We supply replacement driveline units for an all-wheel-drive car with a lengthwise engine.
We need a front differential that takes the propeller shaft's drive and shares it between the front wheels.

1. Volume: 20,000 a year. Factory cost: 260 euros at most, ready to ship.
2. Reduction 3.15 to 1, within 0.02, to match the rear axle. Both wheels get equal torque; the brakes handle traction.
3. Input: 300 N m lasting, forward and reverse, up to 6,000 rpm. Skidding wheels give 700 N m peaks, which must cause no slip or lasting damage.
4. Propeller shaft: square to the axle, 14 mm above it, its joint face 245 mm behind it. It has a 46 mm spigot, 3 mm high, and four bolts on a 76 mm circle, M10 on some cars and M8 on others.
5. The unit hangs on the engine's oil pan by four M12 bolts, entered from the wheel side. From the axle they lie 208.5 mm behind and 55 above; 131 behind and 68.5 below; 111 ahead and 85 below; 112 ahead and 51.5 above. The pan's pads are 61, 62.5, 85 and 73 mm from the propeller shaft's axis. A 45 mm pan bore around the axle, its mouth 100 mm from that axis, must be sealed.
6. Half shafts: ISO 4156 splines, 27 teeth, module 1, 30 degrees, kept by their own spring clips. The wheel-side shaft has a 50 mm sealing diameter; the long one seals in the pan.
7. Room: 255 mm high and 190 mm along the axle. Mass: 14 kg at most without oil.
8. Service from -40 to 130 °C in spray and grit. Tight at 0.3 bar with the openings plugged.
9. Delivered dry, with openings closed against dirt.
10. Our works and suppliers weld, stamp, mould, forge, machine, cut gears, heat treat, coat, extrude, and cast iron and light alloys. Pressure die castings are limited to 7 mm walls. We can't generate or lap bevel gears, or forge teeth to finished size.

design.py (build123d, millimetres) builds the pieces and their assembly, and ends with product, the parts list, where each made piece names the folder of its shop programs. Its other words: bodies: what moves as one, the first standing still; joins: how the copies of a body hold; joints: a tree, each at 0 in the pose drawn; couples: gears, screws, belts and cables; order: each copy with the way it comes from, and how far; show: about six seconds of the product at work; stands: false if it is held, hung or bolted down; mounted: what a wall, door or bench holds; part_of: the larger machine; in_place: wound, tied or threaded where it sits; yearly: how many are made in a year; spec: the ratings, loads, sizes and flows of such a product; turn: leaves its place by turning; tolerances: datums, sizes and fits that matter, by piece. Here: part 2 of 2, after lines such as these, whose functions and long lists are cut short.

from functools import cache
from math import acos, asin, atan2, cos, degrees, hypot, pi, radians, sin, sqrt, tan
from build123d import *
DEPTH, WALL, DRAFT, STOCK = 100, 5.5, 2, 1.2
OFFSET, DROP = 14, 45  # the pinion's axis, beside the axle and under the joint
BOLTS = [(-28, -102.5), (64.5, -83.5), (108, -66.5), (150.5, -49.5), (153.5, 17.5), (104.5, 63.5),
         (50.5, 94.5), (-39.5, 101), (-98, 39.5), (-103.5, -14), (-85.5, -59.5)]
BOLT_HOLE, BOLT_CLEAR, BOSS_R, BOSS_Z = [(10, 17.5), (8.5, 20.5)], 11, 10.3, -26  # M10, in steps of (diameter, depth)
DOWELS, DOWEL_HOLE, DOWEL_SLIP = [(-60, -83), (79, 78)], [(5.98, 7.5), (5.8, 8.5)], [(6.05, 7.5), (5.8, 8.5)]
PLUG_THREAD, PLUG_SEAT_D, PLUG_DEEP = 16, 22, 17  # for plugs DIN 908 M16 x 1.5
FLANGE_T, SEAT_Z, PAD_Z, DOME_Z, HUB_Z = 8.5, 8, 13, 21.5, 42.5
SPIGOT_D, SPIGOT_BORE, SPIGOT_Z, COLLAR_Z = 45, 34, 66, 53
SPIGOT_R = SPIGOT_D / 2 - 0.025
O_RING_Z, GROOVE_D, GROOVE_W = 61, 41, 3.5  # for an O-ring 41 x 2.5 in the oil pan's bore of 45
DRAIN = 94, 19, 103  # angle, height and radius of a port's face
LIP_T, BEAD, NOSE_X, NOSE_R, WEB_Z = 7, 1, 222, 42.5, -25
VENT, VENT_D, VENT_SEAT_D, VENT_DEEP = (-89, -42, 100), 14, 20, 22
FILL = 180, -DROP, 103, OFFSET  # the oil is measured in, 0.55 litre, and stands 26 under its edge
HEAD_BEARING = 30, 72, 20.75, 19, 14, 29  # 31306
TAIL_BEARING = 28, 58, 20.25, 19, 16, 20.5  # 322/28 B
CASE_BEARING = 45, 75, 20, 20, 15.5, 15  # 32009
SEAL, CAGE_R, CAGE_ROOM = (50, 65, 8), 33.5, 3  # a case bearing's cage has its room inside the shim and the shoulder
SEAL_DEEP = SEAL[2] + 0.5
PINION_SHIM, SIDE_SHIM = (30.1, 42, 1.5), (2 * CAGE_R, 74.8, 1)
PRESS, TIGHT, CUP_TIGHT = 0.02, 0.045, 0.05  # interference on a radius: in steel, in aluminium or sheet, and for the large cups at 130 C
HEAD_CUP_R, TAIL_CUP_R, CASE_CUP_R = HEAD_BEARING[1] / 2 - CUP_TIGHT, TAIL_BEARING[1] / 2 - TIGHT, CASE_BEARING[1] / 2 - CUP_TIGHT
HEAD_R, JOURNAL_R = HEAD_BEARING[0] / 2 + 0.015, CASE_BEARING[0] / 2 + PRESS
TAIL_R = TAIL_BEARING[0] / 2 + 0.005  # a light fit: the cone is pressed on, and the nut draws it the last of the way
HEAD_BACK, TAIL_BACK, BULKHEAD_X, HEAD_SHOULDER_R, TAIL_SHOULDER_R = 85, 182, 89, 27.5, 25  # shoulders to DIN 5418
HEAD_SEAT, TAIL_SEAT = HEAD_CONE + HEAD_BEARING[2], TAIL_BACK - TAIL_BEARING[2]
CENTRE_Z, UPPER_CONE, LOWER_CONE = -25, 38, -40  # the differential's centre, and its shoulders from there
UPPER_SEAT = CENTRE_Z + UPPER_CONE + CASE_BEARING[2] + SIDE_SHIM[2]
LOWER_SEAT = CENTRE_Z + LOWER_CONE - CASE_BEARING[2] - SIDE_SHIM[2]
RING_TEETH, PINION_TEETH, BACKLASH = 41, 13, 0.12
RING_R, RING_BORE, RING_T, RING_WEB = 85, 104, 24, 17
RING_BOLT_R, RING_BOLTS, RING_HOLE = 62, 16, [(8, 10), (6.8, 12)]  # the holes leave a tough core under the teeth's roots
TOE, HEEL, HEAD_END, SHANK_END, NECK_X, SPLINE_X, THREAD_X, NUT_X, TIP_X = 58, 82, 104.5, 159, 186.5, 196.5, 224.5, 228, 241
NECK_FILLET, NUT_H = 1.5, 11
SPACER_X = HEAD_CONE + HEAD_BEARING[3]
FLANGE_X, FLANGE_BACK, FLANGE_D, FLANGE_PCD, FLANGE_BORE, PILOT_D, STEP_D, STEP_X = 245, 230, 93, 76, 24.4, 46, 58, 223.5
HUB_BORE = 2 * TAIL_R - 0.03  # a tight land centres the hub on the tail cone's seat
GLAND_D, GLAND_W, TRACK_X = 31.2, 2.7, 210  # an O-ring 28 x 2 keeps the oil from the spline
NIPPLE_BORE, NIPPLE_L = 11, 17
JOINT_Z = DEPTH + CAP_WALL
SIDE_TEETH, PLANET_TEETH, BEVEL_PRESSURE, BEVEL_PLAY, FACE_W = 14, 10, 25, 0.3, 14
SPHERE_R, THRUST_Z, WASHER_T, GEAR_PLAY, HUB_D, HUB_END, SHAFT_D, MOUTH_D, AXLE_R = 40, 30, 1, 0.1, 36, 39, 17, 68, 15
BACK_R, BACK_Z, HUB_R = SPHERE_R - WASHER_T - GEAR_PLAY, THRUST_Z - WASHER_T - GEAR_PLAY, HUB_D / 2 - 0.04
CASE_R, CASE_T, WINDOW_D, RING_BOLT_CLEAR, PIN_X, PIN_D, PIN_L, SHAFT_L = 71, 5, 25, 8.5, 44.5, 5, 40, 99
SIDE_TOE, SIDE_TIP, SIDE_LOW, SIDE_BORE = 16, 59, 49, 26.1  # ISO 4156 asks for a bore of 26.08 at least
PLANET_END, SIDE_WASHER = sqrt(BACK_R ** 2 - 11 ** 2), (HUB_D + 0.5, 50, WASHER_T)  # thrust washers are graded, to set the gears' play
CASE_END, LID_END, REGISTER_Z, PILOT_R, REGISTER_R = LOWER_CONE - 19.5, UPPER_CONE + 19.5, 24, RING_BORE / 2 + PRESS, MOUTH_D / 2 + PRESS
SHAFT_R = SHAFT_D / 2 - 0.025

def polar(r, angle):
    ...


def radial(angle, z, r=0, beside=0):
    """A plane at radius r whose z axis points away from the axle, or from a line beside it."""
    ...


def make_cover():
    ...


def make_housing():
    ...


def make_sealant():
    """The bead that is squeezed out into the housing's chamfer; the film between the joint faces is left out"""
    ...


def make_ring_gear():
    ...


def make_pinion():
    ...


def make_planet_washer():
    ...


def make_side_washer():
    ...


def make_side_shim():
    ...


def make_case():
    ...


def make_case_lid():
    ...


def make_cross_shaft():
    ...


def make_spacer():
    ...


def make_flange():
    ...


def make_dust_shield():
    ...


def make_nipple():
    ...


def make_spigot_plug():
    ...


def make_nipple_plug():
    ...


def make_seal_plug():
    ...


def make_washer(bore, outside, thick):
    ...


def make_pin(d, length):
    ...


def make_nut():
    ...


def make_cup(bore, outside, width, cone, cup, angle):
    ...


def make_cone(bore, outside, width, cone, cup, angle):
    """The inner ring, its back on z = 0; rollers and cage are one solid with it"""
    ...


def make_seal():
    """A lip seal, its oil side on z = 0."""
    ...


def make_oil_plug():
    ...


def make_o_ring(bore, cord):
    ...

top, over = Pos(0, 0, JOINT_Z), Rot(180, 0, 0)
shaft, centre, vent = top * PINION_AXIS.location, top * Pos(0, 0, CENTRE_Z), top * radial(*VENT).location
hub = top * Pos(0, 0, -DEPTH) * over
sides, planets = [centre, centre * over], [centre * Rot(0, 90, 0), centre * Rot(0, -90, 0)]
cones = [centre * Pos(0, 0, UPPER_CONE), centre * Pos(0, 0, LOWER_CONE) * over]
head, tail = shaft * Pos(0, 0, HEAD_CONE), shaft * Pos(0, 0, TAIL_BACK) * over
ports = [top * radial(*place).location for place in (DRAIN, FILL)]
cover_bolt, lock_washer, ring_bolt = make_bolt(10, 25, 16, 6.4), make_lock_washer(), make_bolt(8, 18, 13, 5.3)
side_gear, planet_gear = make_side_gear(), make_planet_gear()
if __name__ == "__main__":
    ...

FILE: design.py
    assembly = Compound(children=[
        top * make_housing(),  # Housing-1
        top * make_cover(),  # Cover-1
        top * make_sealant(),  # Sealant-1
        *[top * Pos(*at, -DOWEL_HOLE[0][1]) * make_pin(6, 14) for at in DOWELS],  # Dowel
        *[top * Pos(*at, SEAT_Z) * lock_washer for at in BOLTS],  # Lock washer
        *[top * Pos(*at, SEAT_Z + 2) * cover_bolt for at in BOLTS],  # Cover bolt
        shaft * make_pinion(),  # Pinion-1
        shaft * Pos(0, 0, HEAD_BACK) * make_washer(*PINION_SHIM),  # Pinion shim-1
        head * make_cone(*HEAD_BEARING),  # Head cone-1
        head * make_cup(*HEAD_BEARING),  # Head cup-1
        shaft * Pos(0, 0, SPACER_X) * make_spacer(),  # Spacer-1
        tail * make_cone(*TAIL_BEARING),  # Tail cone-1
        tail * make_cup(*TAIL_BEARING),  # Tail cup-1
        shaft * Pos(0, 0, NOSE_X - SEAL_DEEP) * make_seal(),  # Shaft seal-1
        hub * Pos(0, 0, -SEAL_DEEP) * make_seal(),  # Shaft seal-2
        shaft * Pos(0, 0, TAIL_BACK + GLAND_W / 2) * make_o_ring(28, 2),  # Hub O-ring-1
        shaft * make_flange(),  # Flange-1
        shaft * make_dust_shield(),  # Dust shield-1
        shaft * Pos(0, 0, NUT_X) * make_nut(),  # Pinion nut-1
        top * make_ring_gear(),  # Ring gear-1
        centre * make_case(),  # Case-1
        centre * make_case_lid(),  # Case lid-1
        *[centre * Pos(0, 0, THRUST_Z + CASE_T) * at * ring_bolt for at in PolarLocations(RING_BOLT_R, RING_BOLTS)],  # Ring bolt
        planets[0] * make_cross_shaft(),  # Cross shaft-1
        centre * Pos(PIN_X, 0, THRUST_Z - PIN_L - 0.5) * make_pin(PIN_D, PIN_L),  # Lock pin-1
        *[at * side_gear for at in sides],  # Side gear
        *[at * Pos(0, 0, THRUST_Z - WASHER_T) * make_side_washer() for at in sides],  # Side washer
        *[at * planet_gear for at in planets],  # Planet gear
        *[at * make_planet_washer() for at in planets],  # Planet washer
        *[at * make_cone(*CASE_BEARING) for at in cones],  # Case cone
        *[at * make_cup(*CASE_BEARING) for at in cones],  # Case cup
        *[at * Pos(0, 0, CASE_BEARING[2]) * make_side_shim() for at in cones],  # Side shim
        *[at * make_washer(PLUG_THREAD + 0.2, 20, 1.5) for at in ports],  # Sealing ring
        *[at * Pos(0, 0, 1.5) * make_oil_plug() for at in ports],  # Oil plug
        vent * make_nipple(),  # Nipple-1
        vent * Pos(0, 0, NIPPLE_L) * make_nipple_plug(),  # Nipple plug-1
        top * Pos(0, 0, SPIGOT_Z) * make_spigot_plug(),  # Spigot plug-1
        hub * make_seal_plug(),  # Seal plug-1
        top * Pos(0, 0, O_RING_Z) * make_o_ring(GROOVE_D, 2.5),  # O-ring-1
    ])


def copies(name, count):
    return [f"{name}-{k + 1}" for k in range(count)]


def put(names, way, travel):
    return {"put": names.split(", ") if isinstance(names, str) else names, "from": way, "travel": travel}


def made(name, material, finish, **more):
    return {name: {"folder": name.lower().replace(" ", "_"), "material": material, "finish": finish, **more}}


def bought(name, finish="steel", material="steel", **more):
    return {"bought": name, "finish": finish, "material": material, **more}


def thread(male, d, pitch, start, end):
    return {"male": male, "d": d, "pitch": pitch, "from": start, "to": end}


def tapped_port(place):
    return thread(False, PLUG_THREAD, 1.5, list(radial(*place).origin), list(radial(*place).offset(-PLUG_DEEP).origin))


def drawing(datums, *features):
    return {"general": "ISO 2768-mK", "datums": datums, "features": features}


def fit(at, size, position=None):
    return {"at": at, "size": size, **({"position": position} if position else {})}


def level(at, place):
    return {"at": at, "place": place}


def in_tunnel(x, r):
    return [x, -OFFSET, -DROP - r]


def outward(place):
    return [*polar(1, place[0]), 0]


UP, DOWN, REAR, FRONT = [0, 0, 1], [0, 0, -1], [1, 0, 0], [-1, 0, 0]
GEAR_STEEL = "case-hardening steel 16MnCr5"
ALLOY = "aluminium A356"  # heat treated to T6 by the foundry, before it is machined
RUBBER = "low-temperature rubber FKM"  # a grade that still seals at -40 C
CUP_FIT, CONE_FIT, PILOT_FIT = [-0.025, 0], [0, 0.016], [0, 0.02]  # limits of the seats; the cups are fitted into warm castings, and the ring warm
HEAD_FIT = [-0.035, 0]  # that seat is circled and not bored; the wider band only makes it tighter
INPUT, CENTRE = [0, -OFFSET, JOINT_Z - DROP], [0, 0, JOINT_Z + CENTRE_Z]
product = {
    "name": "Front differential", "yearly": 20000, "part_of": "all-wheel-drive car", "stands": False, "mounted": ["Housing-1", "Cover-1"],

    "pieces": {
        **made("Housing", ALLOY, "aluminium", threads=[*(thread(False, 10, 1.5, [*at, 0], [*at, -BOLT_HOLE[0][1]]) for at in BOLTS), tapped_port(FILL)]),
        **made("Cover", ALLOY, "aluminium", threads=[tapped_port(DRAIN)]),
        **made("Pinion", GEAR_STEEL, "blackened steel", threads=[thread(True, 20, 1.5, [0, 0, TIP_X], [0, 0, NUT_X - 1])]),
        **made("Ring gear", GEAR_STEEL, "blackened steel"), **made("Side gear", GEAR_STEEL, "steel"), **made("Planet gear", GEAR_STEEL, "steel"),
        **made("Cross shaft", "steel 34CrNiMo6", "blackened steel"), **made("Case", "ductile iron", "cast iron"), **made("Case lid", "ductile iron", "cast iron"),
        **made("Side washer", "spring steel", "steel"), **made("Planet washer", "steel DC01", "steel"), **made("Side shim", "spring steel", "steel"),
        **made("Spacer", "mild steel S235", "steel", set=True),
        **made("Flange", "steel C45", "black paint"), **made("Dust shield", "steel DC01", "zinc steel"),
        **made("Nipple", "free-cutting steel 11SMnPb30", "zinc steel"),
        **made("Spigot plug", "LDPE", "#f5281e plastic"), **made("Nipple plug", "LDPE", "#f5281e plastic"), **made("Seal plug", "LDPE", "#f5281e plastic"),
        "Cover bolt": {"bought": "ISO4017 M10x25 8.8", "finish": "zinc steel"},  # at 45 N m
        "Ring bolt": {"bought": "ISO4017 M8x18 12.9 with thread lock", "finish": "blackened steel"},  # at 40 N m; not electroplated, which can make 12.9 brittle
        "Hub O-ring": {"bought": "ORING 28x2", "material": RUBBER, "finish": "black rubber"},
        "Dowel": {"bought": "ISO2338 6x14"}, "O-ring": {"bought": "ORING 41x2.5", "material": RUBBER, "finish": "#7a2820 rubber"},
        "Lock washer": bought("serrated contact washer NF E 25-511 M10", "zinc steel"),
        "Lock pin": bought("coiled spring pin ISO 8750 5x40"),
        "Pinion nut": bought("all-metal locking pinion nut with collar, M20x1.5", "zinc steel",
                             threads=[thread(False, 20, 1.5, [0, 0, 0], [0, 0, NUT_H])]),  # tightened until the pinion turns with 2 N m
        "Head cone": bought("tapered roller bearing 31306, cone"), "Head cup": bought("tapered roller bearing 31306, cup"),
        "Tail cone": bought("tapered roller bearing 322/28 B, cone"), "Tail cup": bought("tapered roller bearing 322/28 B, cup"),
        "Case cone": bought("tapered roller bearing 32009, cone"), "Case cup": bought("tapered roller bearing 32009, cup"),
        "Pinion shim": bought("shim ring DIN 988 30x42x1.5"),
        "Shaft seal": bought("radial shaft seal DIN 3760 50x65x8", "black rubber", RUBBER),
        "Oil plug": bought("screw plug DIN 908 M16x1.5", "zinc steel", threads=[thread(True, PLUG_THREAD, 1.5, [0, 0, 0], [0, 0, -12])]),
        "Sealing ring": bought("sealing ring DIN 7603 16x20, aluminium", "aluminium", "aluminium"),
        "Sealant": bought("oil-resistant RTV flange sealant", "black rubber", "silicone")},
    "bodies": {
        "housing": ["Housing-1"],
        "pinion": ["Pinion-1", "Pinion shim-1", "Head cone-1", "Spacer-1", "Tail cone-1", "Hub O-ring-1", "Flange-1", "Dust shield-1", "Pinion nut-1"],
        "case": ["Case-1", "Case lid-1", "Ring gear-1", "Cross shaft-1", "Lock pin-1", *copies("Ring bolt", RING_BOLTS), *copies("Case cone", 2),
                 *copies("Side washer", 2), *copies("Planet washer", 2)],
        "pan side": ["Side gear-1"], "wheel side": ["Side gear-2"], "planet 1": ["Planet gear-1"], "planet 2": ["Planet gear-2"]},

    "joins": [*([name, "Housing-1", "press"] for name in ("Head cup-1", "Tail cup-1", "Case cup-2", "Nipple-1", *copies("Shaft seal", 2), *copies("Dowel", 2))),
              ["Case cup-1", "Cover-1", "press"], ["Head cone-1", "Pinion-1", "press"], ["Tail cone-1", "Pinion-1", "press"],
              ["Case cone-1", "Case lid-1", "press"], ["Case cone-2", "Case-1", "press"], ["Lock pin-1", "Case-1", "press"],
              ["Ring gear-1", "Case-1", "press"], ["Case lid-1", "Case-1", "press"], ["Flange-1", "Pinion-1", "press"], ["Seal plug-1", "Shaft seal-2", "press"],
              ["Dust shield-1", "Flange-1", "press"], ["Spigot plug-1", "Cover-1", "press"], ["Nipple plug-1", "Nipple-1", "press"],
              ["Sealant-1", "Housing-1", "glue"], ["Sealant-1", "Cover-1", "glue"]],
    "joints": [{"name": name, "type": "hinge", "on": on, "moves": moves, "at": at, "axis": axis} for name, on, moves, at, axis in (
        ("input", "housing", "pinion", INPUT, REAR), ("ring", "housing", "case", CENTRE, UP),
        ("corner", "case", "pan side", CENTRE, UP), ("wheel", "case", "wheel side", CENTRE, UP),
        ("planet 1", "case", "planet 1", CENTRE, REAR), ("planet 2", "case", "planet 2", CENTRE, FRONT))],
    "couples": [{"follows": "ring", "drive": "input", "ratio": -PINION_TEETH / RING_TEETH, "between": ["Ring gear-1", "Pinion-1"]},
                *({"follows": f"planet {k}", "drive": "corner", "ratio": -SIDE_TEETH / PLANET_TEETH, "between": [f"Planet gear-{k}", "Side gear-1"]} for k in (1, 2)),
                {"follows": "wheel", "drive": "planet 1", "ratio": PLANET_TEETH / SIDE_TEETH, "between": ["Side gear-2", "Planet gear-1"]}],
    "order": [
        {"group": "differential", "steps": [
            {"put": ["Case-1"]}, put("Side washer-2", UP, 70), put("Side gear-2", UP, 80),
            *({"put": [f"Planet {part}-{k}"], "path": [[-8 * way, 0, 8.5], [0, 0, 60]]} for part in ("washer", "gear") for k, way in ((1, 1), (2, -1))),
            put("Cross shaft-1", REAR, 110), put("Lock pin-1", UP, 50), put("Side gear-1", UP, 30), put("Side washer-1", UP, 20), put("Case lid-1", UP, 30),
            put("Ring gear-1", DOWN, 90), put(copies("Ring bolt", RING_BOLTS), UP, 30), put("Case cone-1", UP, 30), put("Case cone-2", DOWN, 30)]},
        {"group": "pinion", "steps": [{"put": ["Pinion-1"]}, put("Pinion shim-1", REAR, 170), put("Head cone-1", REAR, 170)]},
        {"group": "flange", "steps": [{"put": ["Flange-1"]}, put("Dust shield-1", FRONT, 30)]},
        {"group": "cover", "steps": [{"put": ["Cover-1"]}, put("Side shim-1", DOWN, 50), put("Case cup-1", DOWN, 50)]},
        {"put": ["Housing-1"]}, {"put": ["Head cup-1"], "path": [[-20, 0, 0], [-30, 0, 20], [0, 0, 70]]},
        {"put": ["@pinion"], "turn": {"at": [165, -OFFSET, JOINT_Z + 290], "axis": [0, 1, 0], "angle": 16}, "path": [[-46, 0, 17], [-14, 0, 17], [0, 0, 60]]},
        put("Spacer-1", REAR, 120), put("Tail cup-1", REAR, 90), put("Tail cone-1", REAR, 90), put("Hub O-ring-1", REAR, 70), put("Shaft seal-1", REAR, 40),
        put("@flange", REAR, 70), put("Pinion nut-1", REAR, 35), put("Side shim-2", UP, 100), put("Case cup-2", UP, 100), put("@differential", UP, 100),
        put(copies("Dowel", 2), UP, 20), {"put": ["Sealant-1"], "in_place": "poured"}, put("@cover", UP, 50),
        put(copies("Lock washer", len(BOLTS)), UP, 30), put(copies("Cover bolt", len(BOLTS)), UP, 40), put("Shaft seal-2", DOWN, 20),
        *(put(f"{name}-{k}", outward(place), 25) for k, place in ((1, DRAIN), (2, FILL)) for name in ("Sealing ring", "Oil plug")),
        put("Nipple-1", outward(VENT), 20), put("Nipple plug-1", outward(VENT), 20), put("O-ring-1", UP, 15), put("Spigot plug-1", UP, 30),
        put("Seal plug-1", DOWN, 20)],
    "show": [{"move": {"input": 720}, "seconds": 3, "steady": True}, {"move": {"input": 1440, "corner": 180}, "seconds": 3, "steady": True}],
    "tolerances": {  # a position of 0.05 on the pinion's seats holds the hypoid offset to 0.025 either way
        "Housing": drawing([[0, 100, 0], [CASE_CUP_R, 0, LOWER_SEAT + 5], [*DOWELS[0], -3]], fit([CASE_CUP_R, 0, LOWER_SEAT + 5], CUP_FIT),
                           fit(in_tunnel(HEAD_SEAT - 5, HEAD_CUP_R), HEAD_FIT, 0.05), fit(in_tunnel(TAIL_SEAT + 5, TAIL_CUP_R), CUP_FIT, 0.05),
                           level(in_tunnel(HEAD_SEAT, HEAD_CUP_R - 2), 0.05), level(in_tunnel(TAIL_SEAT, TAIL_CUP_R - 1), 0.05),
                           fit(in_tunnel(NOSE_X - 4, SEAL[1] / 2), "H8", 0.1), fit([SEAL[1] / 2, 0, 4 - DEPTH], "H8", 0.1),
                           fit(list(radial(*VENT).offset(-5).origin), "H7"), *(fit([*at, -3], "H7", 0.04) for at in DOWELS)),
        "Cover": drawing([[0, 100, 0], [CASE_CUP_R, 0, UPPER_SEAT - 5], [*DOWELS[0], 3]], fit([CASE_CUP_R, 0, UPPER_SEAT - 5], CUP_FIT),
                         fit([SPIGOT_R, 0, COLLAR_Z + 3], "h8", 0.1), *(fit([*at, 3], "H7", 0.04) for at in DOWELS)),
        "Case": drawing([[CASE_R - 2, 0, THRUST_Z], [JOURNAL_R, 0, LOWER_CONE - 5]], fit([JOURNAL_R, 0, LOWER_CONE - 5], CONE_FIT),
                        fit([PILOT_R, 0, 21], PILOT_FIT, 0.02), fit([MOUTH_D / 2, 0, THRUST_Z - 3], "H7", 0.03), fit([HUB_D / 2, 0, -35], "H7", 0.04),
                        *(fit([way * PIN_X, SHAFT_D / 2, 0], "H7", 0.1) for way in (1, -1)),
                        level([CASE_R - 2, 0, THRUST_Z - CASE_T], 0.02), level([22, 0, -THRUST_Z], 0.03)),
        "Case lid": drawing([[CASE_R - 2, 0, THRUST_Z], [REGISTER_R, 0, THRUST_Z - 3]], fit([REGISTER_R, 0, THRUST_Z - 3], PILOT_FIT),
                            fit([JOURNAL_R, 0, UPPER_CONE + 5], CONE_FIT, 0.02), fit([HUB_D / 2, 0, 35], "H7", 0.04), level([22, 0, THRUST_Z], 0.03)),
        "Ring gear": drawing([[RING_R - 5, 0, 0], [RING_BORE / 2, 0, -5]], fit([RING_BORE / 2, 0, -5], "H6")),
        "Pinion": drawing([[20, 0, HEAD_BACK], [HEAD_R, 0, HEAD_END - 5]], fit([HEAD_R, 0, HEAD_END - 5], [0, 0.009]), fit([TAIL_R, 0, TAIL_BACK - 5], [0, 0.009], 0.025)),
        "Flange": drawing([[18, 0, TAIL_BACK], [SEAL[0] / 2, 0, TRACK_X + 6]], {**fit([SEAL[0] / 2, 0, TRACK_X + 6], "h8"), "ra": 0.4},
                          fit([GLAND_D / 2, 0, TAIL_BACK + 2], "H9"), fit([HUB_BORE / 2, 0, NECK_X - 1], "H7", 0.03),
                          fit([PILOT_D / 2, 0, FLANGE_X - 3], "H7", 0.05), level([30, 0, FLANGE_X], 0.04)),
        "Side gear": drawing([[22, 0, BACK_Z], [HUB_R, 0, 35]], fit([HUB_R, 0, 35], "h7"), {**fit([0, 0, 25], "H11"), "d": SIDE_BORE}),
        "Planet gear": drawing([[10, 0, PLANET_END], [SHAFT_D / 2, 0, 30]], fit([SHAFT_D / 2, 0, 30], "H7")),
        "Cross shaft": drawing([[0, SHAFT_R, PIN_X]], fit([0, SHAFT_R, PIN_X], "h6")),
        "Nipple": drawing([[8, 0, 0]], fit([VENT_D / 2 + PRESS, 0, -9], "js7"))},
    "spec": {"loads": [{"joint": "input", "newton_metres": 300}, {"in": "Housing-1", "bar": 0.3}],
             "use": "vehicle", "celsius": [-40, 130], "rpm": 6000,
             "mates": [["Flange-1", f"PCD {FLANGE_PCD}"]]}}
